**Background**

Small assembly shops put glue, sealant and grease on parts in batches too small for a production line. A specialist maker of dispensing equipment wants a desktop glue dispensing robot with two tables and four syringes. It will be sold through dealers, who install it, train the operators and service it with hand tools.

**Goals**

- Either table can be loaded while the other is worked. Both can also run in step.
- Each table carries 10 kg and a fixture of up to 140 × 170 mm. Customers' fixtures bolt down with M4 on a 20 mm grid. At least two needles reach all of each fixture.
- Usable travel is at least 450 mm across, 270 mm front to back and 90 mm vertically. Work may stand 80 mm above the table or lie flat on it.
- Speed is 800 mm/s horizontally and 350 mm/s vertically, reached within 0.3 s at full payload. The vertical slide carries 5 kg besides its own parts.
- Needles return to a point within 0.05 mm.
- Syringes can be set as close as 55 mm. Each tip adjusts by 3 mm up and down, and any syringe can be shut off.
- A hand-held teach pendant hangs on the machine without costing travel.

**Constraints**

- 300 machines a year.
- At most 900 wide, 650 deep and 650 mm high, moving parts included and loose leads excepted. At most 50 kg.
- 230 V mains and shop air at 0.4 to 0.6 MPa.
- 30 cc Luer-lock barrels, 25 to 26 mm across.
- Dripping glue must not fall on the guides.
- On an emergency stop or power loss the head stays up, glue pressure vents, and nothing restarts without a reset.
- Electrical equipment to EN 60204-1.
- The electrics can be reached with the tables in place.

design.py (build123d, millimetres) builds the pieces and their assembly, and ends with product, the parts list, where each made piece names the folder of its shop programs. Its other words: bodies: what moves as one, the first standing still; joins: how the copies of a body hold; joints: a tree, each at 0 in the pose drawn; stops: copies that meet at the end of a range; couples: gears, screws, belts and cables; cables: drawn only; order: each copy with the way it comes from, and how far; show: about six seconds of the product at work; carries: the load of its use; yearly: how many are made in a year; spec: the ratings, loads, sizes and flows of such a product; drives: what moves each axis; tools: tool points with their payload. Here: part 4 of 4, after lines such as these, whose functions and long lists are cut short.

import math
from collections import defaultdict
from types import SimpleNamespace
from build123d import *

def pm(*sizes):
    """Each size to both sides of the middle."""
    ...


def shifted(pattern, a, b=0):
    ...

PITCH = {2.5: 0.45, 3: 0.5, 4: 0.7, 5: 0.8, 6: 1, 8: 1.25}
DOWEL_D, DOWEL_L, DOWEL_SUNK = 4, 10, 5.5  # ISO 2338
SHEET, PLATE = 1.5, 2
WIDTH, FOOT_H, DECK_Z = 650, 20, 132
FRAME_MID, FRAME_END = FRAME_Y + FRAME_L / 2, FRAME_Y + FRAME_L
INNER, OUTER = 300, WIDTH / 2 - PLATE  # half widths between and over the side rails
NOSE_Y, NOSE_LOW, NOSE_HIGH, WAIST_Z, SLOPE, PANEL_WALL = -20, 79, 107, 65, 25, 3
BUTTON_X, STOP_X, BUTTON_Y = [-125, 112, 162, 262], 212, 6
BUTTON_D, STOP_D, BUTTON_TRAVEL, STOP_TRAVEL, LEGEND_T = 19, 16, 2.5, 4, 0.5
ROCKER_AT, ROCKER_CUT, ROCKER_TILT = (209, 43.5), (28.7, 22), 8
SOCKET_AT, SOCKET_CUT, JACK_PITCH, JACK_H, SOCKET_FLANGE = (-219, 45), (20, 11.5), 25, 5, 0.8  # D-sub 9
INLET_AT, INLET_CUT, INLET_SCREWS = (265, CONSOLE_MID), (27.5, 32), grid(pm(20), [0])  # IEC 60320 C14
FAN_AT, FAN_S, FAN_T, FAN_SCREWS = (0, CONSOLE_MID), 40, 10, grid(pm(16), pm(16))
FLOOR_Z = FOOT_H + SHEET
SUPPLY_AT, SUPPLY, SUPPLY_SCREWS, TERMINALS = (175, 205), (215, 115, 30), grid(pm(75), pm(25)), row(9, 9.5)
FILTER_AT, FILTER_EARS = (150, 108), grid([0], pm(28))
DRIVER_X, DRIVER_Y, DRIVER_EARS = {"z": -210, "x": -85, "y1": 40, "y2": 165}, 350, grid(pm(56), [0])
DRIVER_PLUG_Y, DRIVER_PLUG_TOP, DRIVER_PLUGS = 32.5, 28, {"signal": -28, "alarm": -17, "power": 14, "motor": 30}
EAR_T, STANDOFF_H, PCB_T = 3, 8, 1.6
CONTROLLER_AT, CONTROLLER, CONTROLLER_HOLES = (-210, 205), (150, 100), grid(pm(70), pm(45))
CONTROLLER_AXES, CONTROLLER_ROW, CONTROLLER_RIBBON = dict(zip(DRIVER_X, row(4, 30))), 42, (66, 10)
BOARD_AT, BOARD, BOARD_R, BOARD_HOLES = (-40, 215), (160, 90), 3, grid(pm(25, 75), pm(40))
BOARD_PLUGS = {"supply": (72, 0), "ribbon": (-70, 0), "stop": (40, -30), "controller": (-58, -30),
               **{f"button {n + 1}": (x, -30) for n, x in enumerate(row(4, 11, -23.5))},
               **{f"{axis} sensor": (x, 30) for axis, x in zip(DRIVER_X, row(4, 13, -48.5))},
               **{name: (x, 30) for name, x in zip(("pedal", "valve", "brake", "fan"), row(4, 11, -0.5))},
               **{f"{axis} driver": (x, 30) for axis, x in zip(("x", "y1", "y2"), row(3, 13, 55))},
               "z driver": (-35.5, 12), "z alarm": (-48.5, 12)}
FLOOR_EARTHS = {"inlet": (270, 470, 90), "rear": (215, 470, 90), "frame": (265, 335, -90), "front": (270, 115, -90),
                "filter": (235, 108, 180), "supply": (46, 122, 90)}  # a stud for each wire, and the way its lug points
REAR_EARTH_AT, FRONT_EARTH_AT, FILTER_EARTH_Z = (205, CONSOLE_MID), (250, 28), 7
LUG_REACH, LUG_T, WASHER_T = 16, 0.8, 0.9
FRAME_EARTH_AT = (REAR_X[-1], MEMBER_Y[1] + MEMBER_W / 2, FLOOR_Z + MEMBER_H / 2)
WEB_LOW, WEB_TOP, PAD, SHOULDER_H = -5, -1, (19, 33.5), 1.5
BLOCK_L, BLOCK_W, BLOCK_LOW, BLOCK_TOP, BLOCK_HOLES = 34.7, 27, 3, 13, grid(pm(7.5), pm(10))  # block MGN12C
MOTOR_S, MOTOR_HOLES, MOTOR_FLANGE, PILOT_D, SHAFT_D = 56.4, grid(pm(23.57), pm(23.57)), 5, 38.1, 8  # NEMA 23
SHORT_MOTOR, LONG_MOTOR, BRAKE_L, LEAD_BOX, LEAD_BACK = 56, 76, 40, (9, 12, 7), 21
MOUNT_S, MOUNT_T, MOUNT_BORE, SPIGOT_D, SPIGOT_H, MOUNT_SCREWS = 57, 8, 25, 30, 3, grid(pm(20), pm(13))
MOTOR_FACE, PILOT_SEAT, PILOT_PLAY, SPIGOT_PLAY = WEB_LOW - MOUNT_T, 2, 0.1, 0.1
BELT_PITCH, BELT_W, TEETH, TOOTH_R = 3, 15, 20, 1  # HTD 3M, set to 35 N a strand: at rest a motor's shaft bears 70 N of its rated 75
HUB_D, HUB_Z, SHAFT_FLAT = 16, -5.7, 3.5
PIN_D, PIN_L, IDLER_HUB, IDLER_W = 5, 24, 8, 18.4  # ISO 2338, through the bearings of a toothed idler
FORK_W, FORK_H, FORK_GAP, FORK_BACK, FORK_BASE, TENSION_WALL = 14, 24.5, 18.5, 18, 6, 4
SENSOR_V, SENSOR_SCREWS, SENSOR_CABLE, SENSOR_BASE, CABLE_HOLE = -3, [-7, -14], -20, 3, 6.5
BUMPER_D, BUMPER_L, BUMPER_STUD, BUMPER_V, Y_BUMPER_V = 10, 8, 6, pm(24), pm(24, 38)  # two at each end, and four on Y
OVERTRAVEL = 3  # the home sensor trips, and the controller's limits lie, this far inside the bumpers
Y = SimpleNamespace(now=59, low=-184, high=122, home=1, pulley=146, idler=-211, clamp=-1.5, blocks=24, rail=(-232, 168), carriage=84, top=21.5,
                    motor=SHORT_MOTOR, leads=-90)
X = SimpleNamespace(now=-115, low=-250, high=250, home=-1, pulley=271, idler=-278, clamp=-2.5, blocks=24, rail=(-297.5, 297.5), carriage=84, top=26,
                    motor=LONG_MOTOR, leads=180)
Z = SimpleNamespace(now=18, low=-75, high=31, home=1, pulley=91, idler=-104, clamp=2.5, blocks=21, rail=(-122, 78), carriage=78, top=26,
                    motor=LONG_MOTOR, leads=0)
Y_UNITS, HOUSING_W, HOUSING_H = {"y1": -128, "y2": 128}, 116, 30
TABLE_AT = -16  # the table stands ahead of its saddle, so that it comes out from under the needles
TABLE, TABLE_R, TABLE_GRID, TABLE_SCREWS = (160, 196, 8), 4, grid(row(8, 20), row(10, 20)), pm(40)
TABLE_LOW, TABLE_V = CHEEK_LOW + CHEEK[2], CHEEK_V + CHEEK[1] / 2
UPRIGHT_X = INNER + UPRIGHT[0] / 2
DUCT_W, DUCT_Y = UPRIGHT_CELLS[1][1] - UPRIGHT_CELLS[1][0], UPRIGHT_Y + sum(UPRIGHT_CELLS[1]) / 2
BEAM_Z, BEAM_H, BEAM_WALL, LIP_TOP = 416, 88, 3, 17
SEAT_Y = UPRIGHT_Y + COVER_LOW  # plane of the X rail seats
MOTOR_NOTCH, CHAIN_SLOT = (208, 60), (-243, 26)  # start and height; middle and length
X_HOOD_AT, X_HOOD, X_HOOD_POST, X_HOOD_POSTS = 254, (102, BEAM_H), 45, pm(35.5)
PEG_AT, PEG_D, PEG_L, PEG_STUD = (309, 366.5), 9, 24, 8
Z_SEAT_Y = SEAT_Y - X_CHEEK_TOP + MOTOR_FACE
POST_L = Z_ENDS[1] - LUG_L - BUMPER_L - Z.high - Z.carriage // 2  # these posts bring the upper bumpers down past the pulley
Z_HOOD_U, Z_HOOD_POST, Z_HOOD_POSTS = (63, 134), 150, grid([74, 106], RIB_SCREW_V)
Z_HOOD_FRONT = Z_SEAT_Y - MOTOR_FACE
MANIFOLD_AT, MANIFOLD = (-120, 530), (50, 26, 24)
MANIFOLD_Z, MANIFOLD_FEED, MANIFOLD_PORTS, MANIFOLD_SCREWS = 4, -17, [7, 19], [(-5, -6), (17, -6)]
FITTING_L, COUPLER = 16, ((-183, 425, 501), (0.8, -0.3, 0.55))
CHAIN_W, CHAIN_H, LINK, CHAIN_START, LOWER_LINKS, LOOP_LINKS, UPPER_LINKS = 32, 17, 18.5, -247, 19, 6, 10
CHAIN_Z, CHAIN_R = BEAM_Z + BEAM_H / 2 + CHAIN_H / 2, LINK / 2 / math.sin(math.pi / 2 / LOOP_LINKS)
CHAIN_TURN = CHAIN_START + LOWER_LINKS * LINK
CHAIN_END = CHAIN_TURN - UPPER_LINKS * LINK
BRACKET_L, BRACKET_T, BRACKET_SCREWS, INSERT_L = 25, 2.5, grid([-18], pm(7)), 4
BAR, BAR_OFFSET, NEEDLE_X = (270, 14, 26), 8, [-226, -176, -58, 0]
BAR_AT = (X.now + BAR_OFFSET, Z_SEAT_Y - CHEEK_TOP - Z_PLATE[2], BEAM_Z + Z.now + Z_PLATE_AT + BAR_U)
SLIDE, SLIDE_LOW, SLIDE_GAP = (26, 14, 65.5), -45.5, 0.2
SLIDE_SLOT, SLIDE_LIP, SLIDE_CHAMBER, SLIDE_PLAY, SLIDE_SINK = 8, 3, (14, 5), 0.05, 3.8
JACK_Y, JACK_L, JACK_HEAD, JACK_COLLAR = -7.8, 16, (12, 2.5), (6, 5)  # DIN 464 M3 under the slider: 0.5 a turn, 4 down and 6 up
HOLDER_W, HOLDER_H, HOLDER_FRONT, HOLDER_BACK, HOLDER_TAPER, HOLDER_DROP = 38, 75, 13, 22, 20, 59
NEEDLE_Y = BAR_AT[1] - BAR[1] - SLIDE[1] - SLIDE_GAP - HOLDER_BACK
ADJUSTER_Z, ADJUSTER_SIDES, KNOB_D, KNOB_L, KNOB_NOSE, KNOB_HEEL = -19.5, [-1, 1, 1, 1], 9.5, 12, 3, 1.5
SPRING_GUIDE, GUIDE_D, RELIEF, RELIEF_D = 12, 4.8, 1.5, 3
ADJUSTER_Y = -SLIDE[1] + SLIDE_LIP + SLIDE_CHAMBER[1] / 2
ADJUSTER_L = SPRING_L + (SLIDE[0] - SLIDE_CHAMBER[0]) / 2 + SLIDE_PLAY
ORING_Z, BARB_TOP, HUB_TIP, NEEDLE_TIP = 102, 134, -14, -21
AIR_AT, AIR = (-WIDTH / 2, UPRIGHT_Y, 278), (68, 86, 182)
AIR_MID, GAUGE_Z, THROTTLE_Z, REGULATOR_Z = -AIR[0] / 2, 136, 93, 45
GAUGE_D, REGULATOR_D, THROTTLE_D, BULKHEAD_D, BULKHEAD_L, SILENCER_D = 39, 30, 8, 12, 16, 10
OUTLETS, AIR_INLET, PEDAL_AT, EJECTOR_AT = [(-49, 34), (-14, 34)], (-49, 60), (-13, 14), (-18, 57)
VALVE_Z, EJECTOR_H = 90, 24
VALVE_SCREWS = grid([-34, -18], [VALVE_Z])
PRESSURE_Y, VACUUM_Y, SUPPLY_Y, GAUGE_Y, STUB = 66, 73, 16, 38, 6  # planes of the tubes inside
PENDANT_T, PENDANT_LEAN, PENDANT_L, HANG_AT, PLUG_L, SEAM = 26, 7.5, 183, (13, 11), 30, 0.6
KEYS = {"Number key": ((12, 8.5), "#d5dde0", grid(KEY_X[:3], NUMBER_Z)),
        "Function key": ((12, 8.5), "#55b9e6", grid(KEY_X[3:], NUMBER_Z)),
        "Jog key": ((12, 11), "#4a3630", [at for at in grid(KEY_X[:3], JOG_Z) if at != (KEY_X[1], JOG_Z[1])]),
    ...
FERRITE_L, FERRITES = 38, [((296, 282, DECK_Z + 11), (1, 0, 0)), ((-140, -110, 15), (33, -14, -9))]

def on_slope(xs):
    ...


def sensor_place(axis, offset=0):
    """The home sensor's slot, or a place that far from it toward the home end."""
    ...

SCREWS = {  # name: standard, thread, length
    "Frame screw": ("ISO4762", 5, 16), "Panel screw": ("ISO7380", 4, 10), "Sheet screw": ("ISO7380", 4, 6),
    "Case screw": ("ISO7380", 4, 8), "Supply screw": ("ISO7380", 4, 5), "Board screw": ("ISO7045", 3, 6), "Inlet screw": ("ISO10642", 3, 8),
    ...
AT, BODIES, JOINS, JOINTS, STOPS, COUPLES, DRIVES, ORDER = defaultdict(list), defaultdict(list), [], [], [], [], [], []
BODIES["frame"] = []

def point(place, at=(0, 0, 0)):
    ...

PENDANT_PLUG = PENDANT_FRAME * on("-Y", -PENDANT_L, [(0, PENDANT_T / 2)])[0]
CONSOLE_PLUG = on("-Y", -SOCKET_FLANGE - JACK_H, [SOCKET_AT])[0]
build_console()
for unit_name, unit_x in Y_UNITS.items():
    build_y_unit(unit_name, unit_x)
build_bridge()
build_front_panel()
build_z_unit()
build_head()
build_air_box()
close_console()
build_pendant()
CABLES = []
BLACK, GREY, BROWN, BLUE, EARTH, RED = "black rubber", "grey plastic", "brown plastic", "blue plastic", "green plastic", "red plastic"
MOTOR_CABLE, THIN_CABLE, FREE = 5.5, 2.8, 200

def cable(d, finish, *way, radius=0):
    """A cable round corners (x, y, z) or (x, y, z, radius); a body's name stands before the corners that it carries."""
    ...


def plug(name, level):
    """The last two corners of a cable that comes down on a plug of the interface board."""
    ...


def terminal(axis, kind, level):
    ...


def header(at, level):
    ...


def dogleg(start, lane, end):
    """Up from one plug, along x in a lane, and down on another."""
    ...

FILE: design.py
def wire_mains():
    tab_y, supply_x, level = FRAME_END + SHEET - 32, SUPPLY_AT[0] - SUPPLY[0] / 2, FLOOR_Z + 13
    screws_y = [SUPPLY_AT[1] + y for y in TERMINALS]
    (rocker_x, rocker_z), (filter_x, filter_y) = ROCKER_AT, FILTER_AT
    for n, (finish, side) in enumerate(((BROWN, 1), (BLUE, -1))):
        x, z, rise, over, tab = INLET_AT[0] + 7 * side, rocker_z + 5.5 * side, 36 + 7 * n, 69 - 9 * n, filter_y + 8 * side
        cable(THIN_CABLE, finish, (x, tab_y, INLET_AT[1] + 3), (x, 130, INLET_AT[1] + 3), (rocker_x + 5, 80, over), (rocker_x + 5, rise, over), (rocker_x + 5, rise, z), (rocker_x + 5, 26, z))
        cable(THIN_CABLE, finish, (rocker_x - 5, 26, z), (rocker_x - 5, rise, z), (rocker_x - 5, rise, over), (rocker_x - 5, tab, over), (rocker_x - 5, tab, FLOOR_Z + 20), (filter_x + 34, tab, FLOOR_Z + 20))
        cable(THIN_CABLE, finish, (filter_x - 34, tab, FLOOR_Z + 20), (57 - 5 * n, tab, FLOOR_Z + 20), (57 - 5 * n, screws_y[n], level), (supply_x, screws_y[n], level))

    def from_stud(name, run):
        """Out of a lug on the floor, and straight on."""
        x, y, turn = FLOOR_EARTHS[name]
        return [point(Pos(x, y, FLOOR_Z + 2) * Rot(0, 0, turn), (reach, 0, 0)) for reach in (LUG_REACH, LUG_REACH + run)]

    start, z = from_stud("inlet", 16), INLET_AT[1] + 7
    cable(THIN_CABLE, EARTH, *start, (INLET_AT[0], start[1][1], z), (INLET_AT[0], tab_y, z))
    start = from_stud("supply", 12)
    cable(THIN_CABLE, EARTH, *start, (start[1][0], screws_y[2] - 16, level), (start[1][0], screws_y[2], level), (supply_x, screws_y[2], level))
    cable(THIN_CABLE, EARTH, *from_stud("filter", 8), (filter_x + 42, filter_y, FLOOR_Z + FILTER_EARTH_Z), (filter_x + 34, filter_y, FLOOR_Z + FILTER_EARTH_Z))
    start, lug = from_stud("rear", 16), (REAR_EARTH_AT[0] - LUG_REACH, FRAME_END - 2.5, REAR_EARTH_AT[1])
    cable(THIN_CABLE, EARTH, *start, (lug[0] - 16, start[1][1], lug[2]), (lug[0] - 16, *lug[1:]), lug)
    start, lug, lane = from_stud("front", 12), (FRONT_EARTH_AT[0] + LUG_REACH, FRONT_EARTH_AT[1], FOOT_H + PANEL_WALL + 2), INNER - 15
    cable(THIN_CABLE, EARTH, *start, (lane, start[1][1], 57), (lane, lug[1], 57), (lane, *lug[1:]), lug)
    start, lug = from_stud("frame", 10), (FRAME_EARTH_AT[0] + LUG_REACH, FRAME_EARTH_AT[1] + 2, FRAME_EARTH_AT[2])
    cable(THIN_CABLE, EARTH, *start, (start[1][0], *lug[1:]), lug)
    x, y = shifted([BOARD_PLUGS["supply"]], *BOARD_AT)[0]
    for finish, screw_y, pin_y in ((BLACK, screws_y[5], y - 2.54), (RED, screws_y[6], y + 2.54)):
        cable(3.5, finish, (supply_x, screw_y, level), (supply_x - 7, screw_y, level), (x + 12, pin_y, level), (x + 5, pin_y, level))


def wire_console():
    for n, axis in enumerate(DRIVER_X):
        cable(4.5, RED, *dogleg(plug(f"{axis} driver", 65), 282 + 8 * (n in (1, 2)), terminal(axis, "power", 65)))
        cable(4, GREY, *dogleg(header((CONTROLLER_AXES[axis], CONTROLLER_ROW), 72), 335 - 7 * n, terminal(axis, "signal", 72)) if n else
              (*header((CONTROLLER_AXES[axis], CONTROLLER_ROW), 72)[::-1], *terminal(axis, "signal", 72)))
    cable(THIN_CABLE, GREY, *dogleg(plug("z alarm", 60), 272, terminal("z", "alarm", 60)))
    cable(1.2, GREY, *plug("ribbon", 50)[::-1], *header(CONTROLLER_RIBBON, 50), radius=9)
    cable(3.5, RED, *plug("controller", 54)[::-1], *header((50, -CONTROLLER_ROW), 54))
    x, z = SOCKET_AT
    cable(4, GREY, *header((x - CONTROLLER_AT[0], -CONTROLLER_ROW), 60)[::-1], (x, 42, 60), (x, 20, z), (x, 8, z))
    for n, (name, place) in enumerate(zip([f"button {n + 1}" for n in range(4)] + ["stop"], on_slope(BUTTON_X + [STOP_X]))):
        tabs, bend = point(place, (0, 0, -33)), point(place, (0, 0, -41))
        end = plug(name, 86)
        cable(THIN_CABLE, BLACK, tabs, bend, (bend[0], 45, 86), (bend[0], 135 + 5 * n, 86), (end[0][0], 135 + 5 * n, 86), *end)
    for finish, dx in zip((RED, BLACK), pm(1.25)):
        x, end = FAN_AT[0] + dx, [(a + dx, b, c) for a, b, c in plug("fan", 58)]
        cable(1.4, finish, (x, FRAME_END - FAN_T, FAN_AT[1] - 19.5), (x, 500, 58), (end[0][0], 470, 58), *end)
    for axis, x in Y_UNITS.items():
        y, level = FRAME_MID + Y.pulley, DECK_Z - MOUNT_T - Y.motor + LEAD_BACK
        end = terminal(axis, "motor", level)
        cable(MOTOR_CABLE, BLACK, (x + MOTOR_S / 2 + LEAD_BOX[0], y, level), (end[0][0], y, level), *end)
        hole, end = (x - SENSOR_V, FRAME_MID + sensor_place(Y, SENSOR_CABLE)), plug(f"{axis} sensor", 96)
        cable(THIN_CABLE, GREY, *dogleg(((*hole, 96), (*hole, DECK_Z - WEB_LOW + WEB_TOP)), 310, end))

def wire_bridge():
    near, far, lift = 3 - UPRIGHT_X, -3.5 - UPRIGHT_X, BEAM_Z + 20  # two rows in the left upright's duct
    lanes = dict(zip(("sensor", "motor", "tube", "brake"), [DUCT_Y + y for y in (-8.8, -4, 3, 8.8)]))
    top = CHAIN_Z + 2 * CHAIN_R

    def from_board(name, n, x, y):
        level = 80 + 3.5 * n
        end = plug(name, level)
        return (*end[::-1], (end[0][0], 222, level), (-288 + 4 * n, 222, level), (-288 + 4 * n, y, level), (x, y, level))

    def chain(y):
        return ((CHAIN_SLOT[0] - 15, y, lift), (CHAIN_SLOT[0] + 7, y, CHAIN_Z), "x carriage",
                (CHAIN_TURN + CHAIN_R, y, CHAIN_Z, CHAIN_R), (CHAIN_TURN + CHAIN_R, y, top, CHAIN_R))

    y, socket = DRIVER_Y + DRIVER_PLUG_Y, (X.pulley - MOTOR_S / 2 - LEAD_BOX[0], SEAT_Y - MOTOR_FACE + X.motor - LEAD_BACK, BEAM_Z)
    cable(MOTOR_CABLE, BLACK, *terminal("x", "motor", 78)[::-1], (near, y, 78), (near, y, BEAM_Z), (socket[0] - 19, y, BEAM_Z), (socket[0] - 19, socket[1], BEAM_Z), socket)
    y, x, z = lanes["sensor"] + 1, sensor_place(X, SENSOR_CABLE), BEAM_Z + SENSOR_V
    cable(THIN_CABLE, GREY, *from_board("x sensor", 1, near, y), (near, y, z), (x, y, z), (x, SEAT_Y - WEB_TOP, z))
    y, end = lanes["motor"], terminal("z", "motor", 70)
    cable(MOTOR_CABLE, BLACK, *end[::-1], (end[0][0] - 30, y - 4, 70), (end[0][0] - 90, y, 62), (far, y, 62), (far, y, lift), *chain(y), (X.now, y, top),
          (X.now, Z_HOOD_FRONT + Z.motor - LEAD_BACK + LEAD_BOX[2] / 2, top))
    y, coil = lanes["brake"], Z_HOOD_FRONT + Z.motor + 8  # this lead dips under the air tube
    cable(THIN_CABLE, BLACK, *from_board("brake", 4, far, y), (far, y, lift), *chain(y), (CHAIN_END, y, top), (X.now + 22, y, top - 5),
          (X.now + 9, coil, top - 4.5), (X.now + 1, coil, top - 3))
    y, x, z, beside = lanes["sensor"], X.now - SENSOR_V, BEAM_Z + sensor_place(Z, SENSOR_CABLE), X.now + 31
    cable(THIN_CABLE, GREY, *from_board("z sensor", 0, far, y), (far, y, lift), *chain(y), (X.now + 10, y, top - 1), (X.now + 10, 348, top),
          (beside, 348, top), (beside, 348, 470), (x, Z_SEAT_Y + 9, 470), (x, Z_SEAT_Y + 10, z), (x, Z_SEAT_Y - WEB_TOP, z))

    def box(x, y, z):
        return AIR_AT[0] + x, AIR_AT[1] + y, AIR_AT[2] + z

    y = DUCT_Y + 1.5
    cable(THIN_CABLE, BLACK, *from_board("valve", 3, far, y), (far, y, 381), box(-20, 47, 103), box(-53, 47, VALVE_Z), box(-53, 62, VALVE_Z))
    y = DUCT_Y + 5
    cable(2.4, GREY, *from_board("pedal", 2, far, y), (far, y, 374), (-333, y, 374), (-333, y, 345), box(-8, PEDAL_AT[1], 30), box(*PEDAL_AT, 20), box(*PEDAL_AT, 12))
    for d, x, y, low, high in ((6, *AIR_INLET, 8, REGULATOR_Z - 6), (6, AIR_MID, PRESSURE_Y, REGULATOR_Z + 6, VALVE_Z - 16), (4, AIR_MID, GAUGE_Y, REGULATOR_Z + 20, GAUGE_Z - 6),
                               (4, AIR_MID, SUPPLY_Y, REGULATOR_Z + 20, THROTTLE_Z - 7), (4, EJECTOR_AT[0], VACUUM_Y, SHEET + EJECTOR_H, VALVE_Z - 16)):
        cable(d, BLUE, box(x, y, low), box(x, y, high))
    cable(4, BLUE, box(EJECTOR_AT[0], 24, THROTTLE_Z), box(*EJECTOR_AT, THROTTLE_Z), box(*EJECTOR_AT, SHEET + EJECTOR_H))
    for x, y in OUTLETS:
        cable(6, BLUE, box(x, 60, VALVE_Z + 25), box(x, y, VALVE_Z + 25), box(x, y, AIR[2] - 8))
    y, x, z, rear = lanes["tube"], MANIFOLD_AT[0] + MANIFOLD_FEED, MANIFOLD_AT[1] + MANIFOLD_Z, Z_HOOD_FRONT + Z_HOOD_POST + SHEET
    cable(6, BLUE, box(-44, VACUUM_Y, VALVE_Z + 34), box(-44, VACUUM_Y, lift - AIR_AT[2]), (-338, y, lift), *chain(y), (x, y, top), (x, rear - 30, z), (x, rear - 5, z))

    # Each syringe's tube has its slack for the Z stroke in a loop; those of the right pair lie behind the chain
    loops = ([(-216, 450, 526), (-221, 438, 474), *[(*(Vector(COUPLER[0]) + Vector(COUPLER[1]) * reach), 14) for reach in pm(18)], (-165, 342, 562), (-146, 292, 566), (-153, 246, 566), (-154, 238, 540), (-144, 234, 512),
              (-166, 218, 458), (-205, 200, 438)],
             [(-182, 465, 534), (-186, 462, 518), (-216, 460, 520), (-214, 448, 472), (-172, 442, 498), (-170, 337, 566), (-150, 287, 568), (-157, 242, 562), (-148, 230, 515), (-150, 222, 490), (-174, 194, 448)],
             [(-62, 465, 534), (-60, 500, 548), (-26, 500, 556), (-26, 457, 556), (-52, 417, 557), (-50, 322, 552), (-38, 247, 556), (-49, 212, 506)],
             [(-54, 453, 534), (-48, 484, 541), (-14, 484, 544), (-14, 442, 541), (-60, 427, 543), (-62, 402, 562), (-68, 317, 558), (-43, 277, 530),
              (-24, 262, 490), (-22, 247, 434)])
    for x, side, port, loop in zip(NEEDLE_X, (-1, -1, 1, 1), MANIFOLD_PORTS + MANIFOLD_PORTS[::-1], loops):
        barb = BAR_AT[2] - HOLDER_DROP + BARB_TOP
        cable(4, "clear", "x carriage", (MANIFOLD_AT[0] + side * (MANIFOLD[0] / 2 + 5), rear + port, z), *loop[:-2], "z carriage", *loop[-2:],
              *[(x, NEEDLE_Y, barb + 40)] * (x != NEEDLE_X[1]), (x, NEEDLE_Y, barb + 10), (x, NEEDLE_Y, barb - 6), radius=FREE)


def wire_pendant():
    first, second = ([point(Plane(centre, z_dir=way).location, (0, 0, z)) for z in pm(FERRITE_L / 2 + 6)] for centre, way in FERRITES)
    drop = point(PENDANT_PLUG, (0, 0, PLUG_L + 14.5))
    cable(5, BLACK, "pendant", point(PENDANT_PLUG, (0, 0, PLUG_L)), drop, "frame", (drop[0], FERRITES[0][0][1], FERRITES[0][0][2] - 2), *first, (346, 270, 138), (350, 185, 70), (342, 105, 15),
          (312, 50, 15), (262, 26, 14), (215, 12, 3.5), (138, -27, 2.6), (62, -76, 2.6), (-9, -117, 2.6), (-80, -134, 2.6), *second[::-1], (-195, -76, 26),
          point(CONSOLE_PLUG, (0, 0, PLUG_L + 18)), point(CONSOLE_PLUG, (0, 0, PLUG_L)), radius=FREE)


wire_mains()
wire_console()
wire_bridge()
wire_pendant()

# ================================================================ product
def thread(male, d, start, end, pitch=None):
    start, end = ([0, 0, at] if isinstance(at, (int, float)) else list(at) for at in (start, end))
    return {"male": male, "d": d, "pitch": pitch or PITCH[d], "from": start, "to": end}


def made(name, material, finish="aluminium", **more):
    return {name: {"folder": name.lower().replace(" ", "_"), "material": material, "finish": finish, **more}}


def unit(name, material, finish, grams, *threads, **more):
    return {"bought": name, "material": material, "finish": finish, "grams": grams, **({"threads": list(threads)} if threads else {}), **more}


def post(m, length, stud, grams):
    return unit(f"hexagon post M{m} x {length}, male and female", "brass", "nickel", grams, thread(True, m, 0, -stud), thread(False, m, length, length - min(2.5 * m, length - 1)))


EXTRUDED, MILLED, FOLDED, STEEL = "aluminium 6063-T6", "aluminium 6061-T6", "aluminium 5052-H32", "steel DC01"
PIECES = {}
for piece_names, piece_material, piece_finish in (
        (("Front panel", "Side rail", "Y bed", "Y cover", "Left upright", "Right upright", "Beam", "X cover", "Z body", "Z cover"), EXTRUDED, "aluminium"),
        (("Cross member", "Motor mount", "Idler fork", "Belt jaw", "Stop block", "Y saddle", "Table cheek", "Table", "X carriage", "Z cap", "Z carriage",
          "Z plate", "Manifold", "Crossbar", "Slide block", "Slider"), MILLED, "aluminium"),
        (("Holder plate", "Top ring", "Lower ring"), MILLED, "#dd8030 anodised"),
        (("Side plate", "Y end plate", "Upright cap", "X motor hood", "Z motor hood"), FOLDED, "aluminium"),
        (("Floor", "Rear panel", "Air box", "Air box lid"), STEEL, "#e9e9e6 paint"),
        (("Deck", "Side deck"), "stainless steel 304", "polished stainless steel"),
        (("Belt keeper", "Adjuster spring"), "stainless steel 304", "stainless steel"),
        (("Pendant peg",), "stainless steel 303", "stainless steel"),
        (("Adjuster",), "alloy steel 42CrMo4", "nickel"),
        (("Interface board",), "FR4", "green plastic")):
    for piece_name in piece_names:
        PIECES.update(made(piece_name, piece_material, piece_finish))
PIECES["Idler fork"]["threads"] = [thread(False, 4, (-FORK_BACK, 0, 0), (FORK_BASE - FORK_BACK, 0, 0))]
PIECES["Adjuster"]["threads"] = [thread(True, 4, -SPRING_GUIDE - RELIEF, -ADJUSTER_L)]
PIECES["Slide block"]["threads"] = [thread(False, 4, (x * SLIDE[0] / 2, ADJUSTER_Y, ADJUSTER_Z), (x * SLIDE_CHAMBER[0] / 2, ADJUSTER_Y, ADJUSTER_Z)) for x in pm(1)]
PIECES["Pendant peg"]["threads"] = [thread(True, 4, -RELIEF, 1 - PEG_STUD)]
PIECES["Right upright"]["threads"] = [thread(False, 4, *[(PEG_AT[0] - UPRIGHT_X, y, PEG_AT[1] - DECK_Z) for y in (0, PEG_STUD)])]
PIECES.update({name: {"bought": f"{standard} M{m}x{length}", "finish": "blackened steel" if m == 2.5 else "stainless steel"} for name, (standard, m, length) in SCREWS.items()})

for letter, axis_sizes, motor_name, motor_grams in (("Y", Y, "stepper motor NEMA 23, 56 long, 1.2 N m, 2.8 A", 690), ("X", X, "stepper motor NEMA 23, 76 long, 1.9 N m, 3 A", 1040),
                                                    ("Z", Z, "stepper motor NEMA 23, 76 long, 1.9 N m, 3 A, with spring brake 2 N m, 24 V", 1040)):
    rail_l, belt_l = axis_sizes.rail[1] - axis_sizes.rail[0], 2 * (axis_sizes.pulley - axis_sizes.idler) + TEETH * BELT_PITCH
    guide = f"linear ball guide MGN12C, profile rail {rail_l:g} long with two carriages"
    PIECES[f"{letter} rail"] = unit(guide, "steel", "steel", round(0.65 * rail_l))
    PIECES[f"{letter} guide block"] = unit(guide, "steel", "steel", 34, *[thread(False, 3, (*at, BLOCK_TOP), (*at, BLOCK_TOP - 3.5)) for at in BLOCK_HOLES])
    PIECES[f"{letter} motor"] = unit(motor_name, "steel", "black paint", motor_grams)
    PIECES[f"{letter} motor shaft"] = unit(motor_name, "steel", "steel", 15)
    PIECES[f"{letter} belt"] = unit(f"timing belt HTD {belt_l}-3M-{BELT_W}, corded", "rubber", "black rubber", round(0.04 * belt_l), flexible=True)

BUTTON = "metal push button 19 mm, momentary, with return spring, 5 A"
E_STOP = "emergency stop 16 mm, latching, twist release, NC, 5 A"
SWITCH = "lit rocker switch 31 x 25, two-pole, 16 A 250 V"
PENDANT = "teach pendant with 3.2 inch screen, serial link"
GAUGE = "panel pressure gauge 40 mm, 0 to 1 MPa"
REGULATOR = "panel pressure regulator, 0.05 to 0.6 MPa"
THROTTLE = "panel needle valve for suck-back, 4 mm tube"
BULKHEAD = "self-sealing push-in bulkhead fitting M12, 6 mm tube"
DRIVER = "microstep driver 18 to 50 V, 4.2 A peak, with alarm output and plugs"
IDLER = "toothed idler pulley 20-3M-15 with flanges and two ball bearings, bore 5"
NEEDLE = "dispensing needle 20 G with Luer hub"
LEVELLER = "levelling foot M8, 36 mm, rubber sole"
POWER = "enclosed power supply 230 V to 24 V, 14.6 A, 350 W"
CHAIN = "drag chain 12 x 26, R36, with end brackets"
FILTER = "mains filter 250 V 6 A"
FAN = "fan 40 x 10, 24 V 1.5 W"
PIECES.update({
    "Z brake": unit(PIECES["Z motor"]["bought"], "steel", "zinc steel", 420),
    "Pulley": unit("timing pulley 20-3M-15, bore 8, two set screws", "aluminium", "aluminium", 12,
                   thread(False, 3, (HUB_D / 2, 0, HUB_Z), (SHAFT_D / 2, 0, HUB_Z)), thread(False, 3, (0, HUB_D / 2, HUB_Z), (0, SHAFT_D / 2, HUB_Z))),
    "Idler": unit(IDLER, "aluminium", "aluminium", 10), "Idler hub": unit(IDLER, "steel", "steel", 4),
    "Idler dowel": {"bought": f"ISO2338 {PIN_D}x{PIN_L}"},
    "Home sensor": unit("slotted optical sensor, 5 to 24 V, NPN", "PC", "black plastic", 3),
    "Bumper": unit("polyurethane bumper 10 x 8, 95 Shore A, with M4 stud", "TPU", "black rubber", 2, thread(True, 4, 0, -BUMPER_STUD)),
    "Bumper post": post(4, POST_L, BUMPER_STUD, 15), "X hood post": post(4, X_HOOD_POST, 6, 15), "Z hood post": post(4, Z_HOOD_POST, 8, 52), "Jack post": post(3, JACK_H, 5, 1),
    "Drag chain": unit(CHAIN, "PA6", "black plastic", 205),
    "Chain bracket": unit(CHAIN, "PA6", "black plastic", 5, *[thread(False, 3, (*at, -CHAIN_H / 2), (*at, INSERT_L - CHAIN_H / 2)) for at in BRACKET_SCREWS]),
    "Power supply": unit(POWER, "aluminium", "aluminium", 735, *[thread(False, 4, (*at, 0), (*at, 4)) for at in SUPPLY_SCREWS]),
    "Supply terminals": unit(POWER, "PA6", "black plastic", 25),
    "Mains filter": unit(FILTER, "steel", "nickel", 106), "Filter terminals": unit(FILTER, "PA6", "black plastic", 2),
    "Stepper driver": unit(DRIVER, "aluminium", "black paint", 260), "Driver plug": unit(DRIVER, "PA6", "green plastic", 10),
    "Controller": unit("four-axis dispensing controller 24 V 6 W, 100 kHz, outputs 2 A", "FR4", "green plastic", 160),
    "Ring terminal": unit("crimp ring terminal M4", "copper", "tin", 1), "Lock washer": unit("spring lock washer M4, DIN 127 B", "steel", "zinc steel", 0.2),
    "Grommet": unit("oblong rubber grommet 26 x 62, 4 mm panel", "rubber", "black rubber", 2),
    "Cable liner": unit("rubber edge strip, 0.6 thick, cut to length", "rubber", "black rubber", 0.3),
    "Mains inlet": unit("mains inlet C14 250 V with fuse T4A", "PA6", "black plastic", 20),
    "Fan": unit(FAN, "PA6", "black plastic", 10), "Fan rotor": unit(FAN, "PA6", "black plastic", 5),
    "Button": unit(BUTTON, "stainless steel 304", "stainless steel", 22, thread(True, BUTTON_D, 0, -16, 1)),
    "Button cap": unit(BUTTON, "stainless steel 304", "stainless steel", 4), "Button nut": unit(BUTTON, "brass", "nickel", 4, thread(False, BUTTON_D, 0, 3, 1)),
    "Emergency stop": unit(E_STOP, "PA6", "#f5d800 plastic", 10, thread(True, STOP_D, 0, -10, 1)), "Stop head": unit(E_STOP, "PA6", "#e0202c plastic", 6),
    "Stop nut": unit(E_STOP, "PA6", "grey plastic", 2, thread(False, STOP_D, 0, 4, 1)), "Stop legend": unit("emergency stop legend disc 38 mm", "PC", "#f5d800 plastic", 1),
    "Mains switch": unit(SWITCH, "PA6", "black plastic", 11), "Rocker": unit(SWITCH, "PC", "#d01018 plastic", 4),
    "Pendant socket": unit("D-sub 9 panel socket", "steel", "nickel", 6), "Pendant plug": unit("moulded D-sub 9 plug of the pendant's cable", "PVC", "#1d3080 plastic", 18),
    "Ferrite": unit("ferrite sleeve moulded on the pendant's cable", "PVC", "black plastic", 28),
    "Pendant": unit(PENDANT, "ABS", "#222222 plastic", 280), "Pendant hanger": unit(PENDANT, "ABS", "#e8601c plastic", 5), "Pendant screen": unit(PENDANT, "glass", "#0c0f0c plastic", 10),
    **{name: unit(PENDANT, "silicone", f"{colour} plastic", 0.1) for name, (_, colour, _) in KEYS.items()},
    "Foot": unit(LEVELLER, "steel", "chrome", 45, thread(True, 8, 13, 36)), "Foot pad": unit(LEVELLER, "rubber", "black rubber", 6),
    "Tube fitting": unit("self-sealing push-in fitting M5 for 4 mm tube, with seal", "brass", "nickel", 4, thread(True, 5, 0, -4)),
    "Feed fitting": unit("push-in fitting M5 for 6 mm tube, with seal", "brass", "nickel", 6, thread(True, 5, 0, -4)),
    "Bulkhead fitting": unit(BULKHEAD, "brass", "brass", 16, thread(True, BULKHEAD_D, 0, -BULKHEAD_L, 1)), "Bulkhead collar": unit(BULKHEAD, "acetal (POM)", "#2848b8 plastic", 0.3),
    "Bulkhead nut": unit("panel nut M12 x 1", "brass", "nickel", 1.4, thread(False, BULKHEAD_D, 0, 3, 1)),
    "Gauge": unit(GAUGE, "steel", "chrome", 60, thread(True, GAUGE_D, 0, -26, 1)), "Gauge dial": unit(GAUGE, "aluminium", "#e4f0f6 paint", 1),
    "Gauge pointer": unit(GAUGE, "aluminium", "black paint", 0.1), "Gauge glass": unit(GAUGE, "PC", "clear", 1.3), "Gauge nut": unit(GAUGE, "PA6", "black plastic", 2, thread(False, GAUGE_D, 0, 4, 1)),
    "Regulator": unit(REGULATOR, "aluminium", "black paint", 190, thread(True, REGULATOR_D, 0, 7, 1.5)),
    "Regulator nut": unit(REGULATOR, "acetal (POM)", "black plastic", 3, thread(False, REGULATOR_D, 0, 7, 1.5)), "Regulator knob": unit(REGULATOR, "acetal (POM)", "black plastic", 8),
    "Throttle": unit(THROTTLE, "brass", "nickel", 30, thread(True, THROTTLE_D, 0, 7, 0.75)), "Throttle nut": unit(THROTTLE, "brass", "nickel", 1, thread(False, THROTTLE_D, 0, 3, 0.75)),
    "Throttle knob": unit(THROTTLE, "brass", "#6a655c paint", 10),
    "Valve": unit("3/2 solenoid valve 24 V 4.8 W with three outlets", "aluminium", "aluminium", 140,
                  *[thread(False, 3, (x, AIR[1] - SHEET, 0), (x, AIR[1] - SHEET - 6, 0)) for x, _ in VALVE_SCREWS]),
    "Ejector": unit("vacuum ejector, nozzle 0.5, 4 mm tube", "aluminium", "aluminium", 40, thread(False, SILENCER_D, 0, 8, 1)),
    "Silencer": unit("plastic air silencer M10 x 1", "PP", "#1668c8 plastic", 2, thread(True, SILENCER_D, 0, -7, 1)),
    "Pedal socket": unit("circular panel socket GX12, two pins, for a foot switch", "zinc", "nickel", 7, thread(True, BULKHEAD_D, 0, -12, 1)),
    "Tube coupler": unit("tube coupler 4 mm", "PP", "#108038 plastic", 0.5),
    "Barrel": unit("syringe barrel 30 cc with Luer lock", "PP", "clear", 9), "Adapter": unit("barrel adapter 30 cc with barb", "acetal (POM)", "#14a040 plastic", 10),
    "Needle hub": unit(NEEDLE, "PP", "#e8a0b4 plastic", 0.2), "Needle": unit(NEEDLE, "stainless steel 304", "stainless steel", 0.03),
    "O-ring": {"bought": "ORING 19x2"}, "Slot nut": unit("slide-in slot nut M3 for slot 6", "steel", "zinc steel", 6, thread(False, 3, 0, -5)),
    "Jack screw": unit(f"knurled thumb screw M3 x {JACK_L} with collar, DIN 464", "steel", "nickel", 4, thread(True, 3, 0, -JACK_L)),
    "Dowel": {"bought": f"ISO2338 {DOWEL_D}x{DOWEL_L}"}, "Floor nut": {"bought": "CLINCH M4"}, "Clinch nut": {"bought": "CLINCH M3"},
    "Standoff": {"bought": f"STANDOFF M3x{STANDOFF_H}"}, "Earth stud": {"bought": "STUD M4x12"}, "Earth nut": {"bought": "ISO4032 M4"},
    "Small nut": {"bought": "ISO4032 M3"}, "Lock nut": {"bought": "ISO4035 M4"}, "Foot nut": {"bought": "ISO4035 M8"},
})


TIP_Z, TABLE_Y, TABLE_TOP = BAR_AT[2] - HOLDER_DROP + NEEDLE_TIP, FRAME_MID + Y.now + TABLE_AT, DECK_Z - WEB_LOW + TABLE_LOW + TABLE[2]


def dispense():
    """With X in the middle two needles stand over each table; they draw a frame of glue on boards 1.6 thick that lie on the tables."""
    x, y, z = -X.now, round(NEEDLE_Y - TABLE_Y), TABLE_TOP + 2 - TIP_Z
    frame = [{"y1": y + 50, "y2": y + 50}, {"x": x - 15}, {"y1": y - 50, "y2": y - 50}, {"x": x + 15}]
    return [{"move": {"x": x + 15, "y1": y - 50, "y2": y - 50, "button 1": 0}, "seconds": 1}, {"move": {"z": z}, "seconds": 0.6},
            *[{"move": move, "seconds": 0.6, "steady": True} for move in frame], {"move": {"z": 0}, "seconds": 0.6}]


product = {
    "name": "Twin-table four-syringe desktop dispensing robot",
    "yearly": 300,
    "pieces": PIECES,
    "bodies": dict(BODIES),
    "joins": JOINS,
    "joints": JOINTS,
    "stops": STOPS,
    "couples": COUPLES,
    "drives": DRIVES,
    "tools": [{"on": "Z plate-1", "at": [NEEDLE_X[1], NEEDLE_Y, TIP_Z], "payload_kg": 5},
              *[{"on": f"Table-{n + 1}", "at": [x, TABLE_Y, TABLE_TOP], "payload_kg": 10} for n, x in enumerate(Y_UNITS.values())]],
    "carries": [{"on": ["Table-1"], "newtons": 100}],
    "order": ORDER,
    "cables": CABLES,
    "show": [{"move": {"button 1": BUTTON_TRAVEL}, "seconds": 0.2},
             *dispense(),
             {"move": {name: axis.low + OVERTRAVEL - axis.now for name, axis in (("x", X), ("y1", Y), ("y2", Y))}, "seconds": 1.2}],
    "spec": {"volts": 230, "watts": 350, "grams": 45000,
             "flows": [{"of": "air", "bar": 6, "bore": 2, "in": point(AT["Feed fitting"][0], (0, 0, 2)), "out": point(AT["Tube fitting"][0], (0, 0, 2))}]},
}
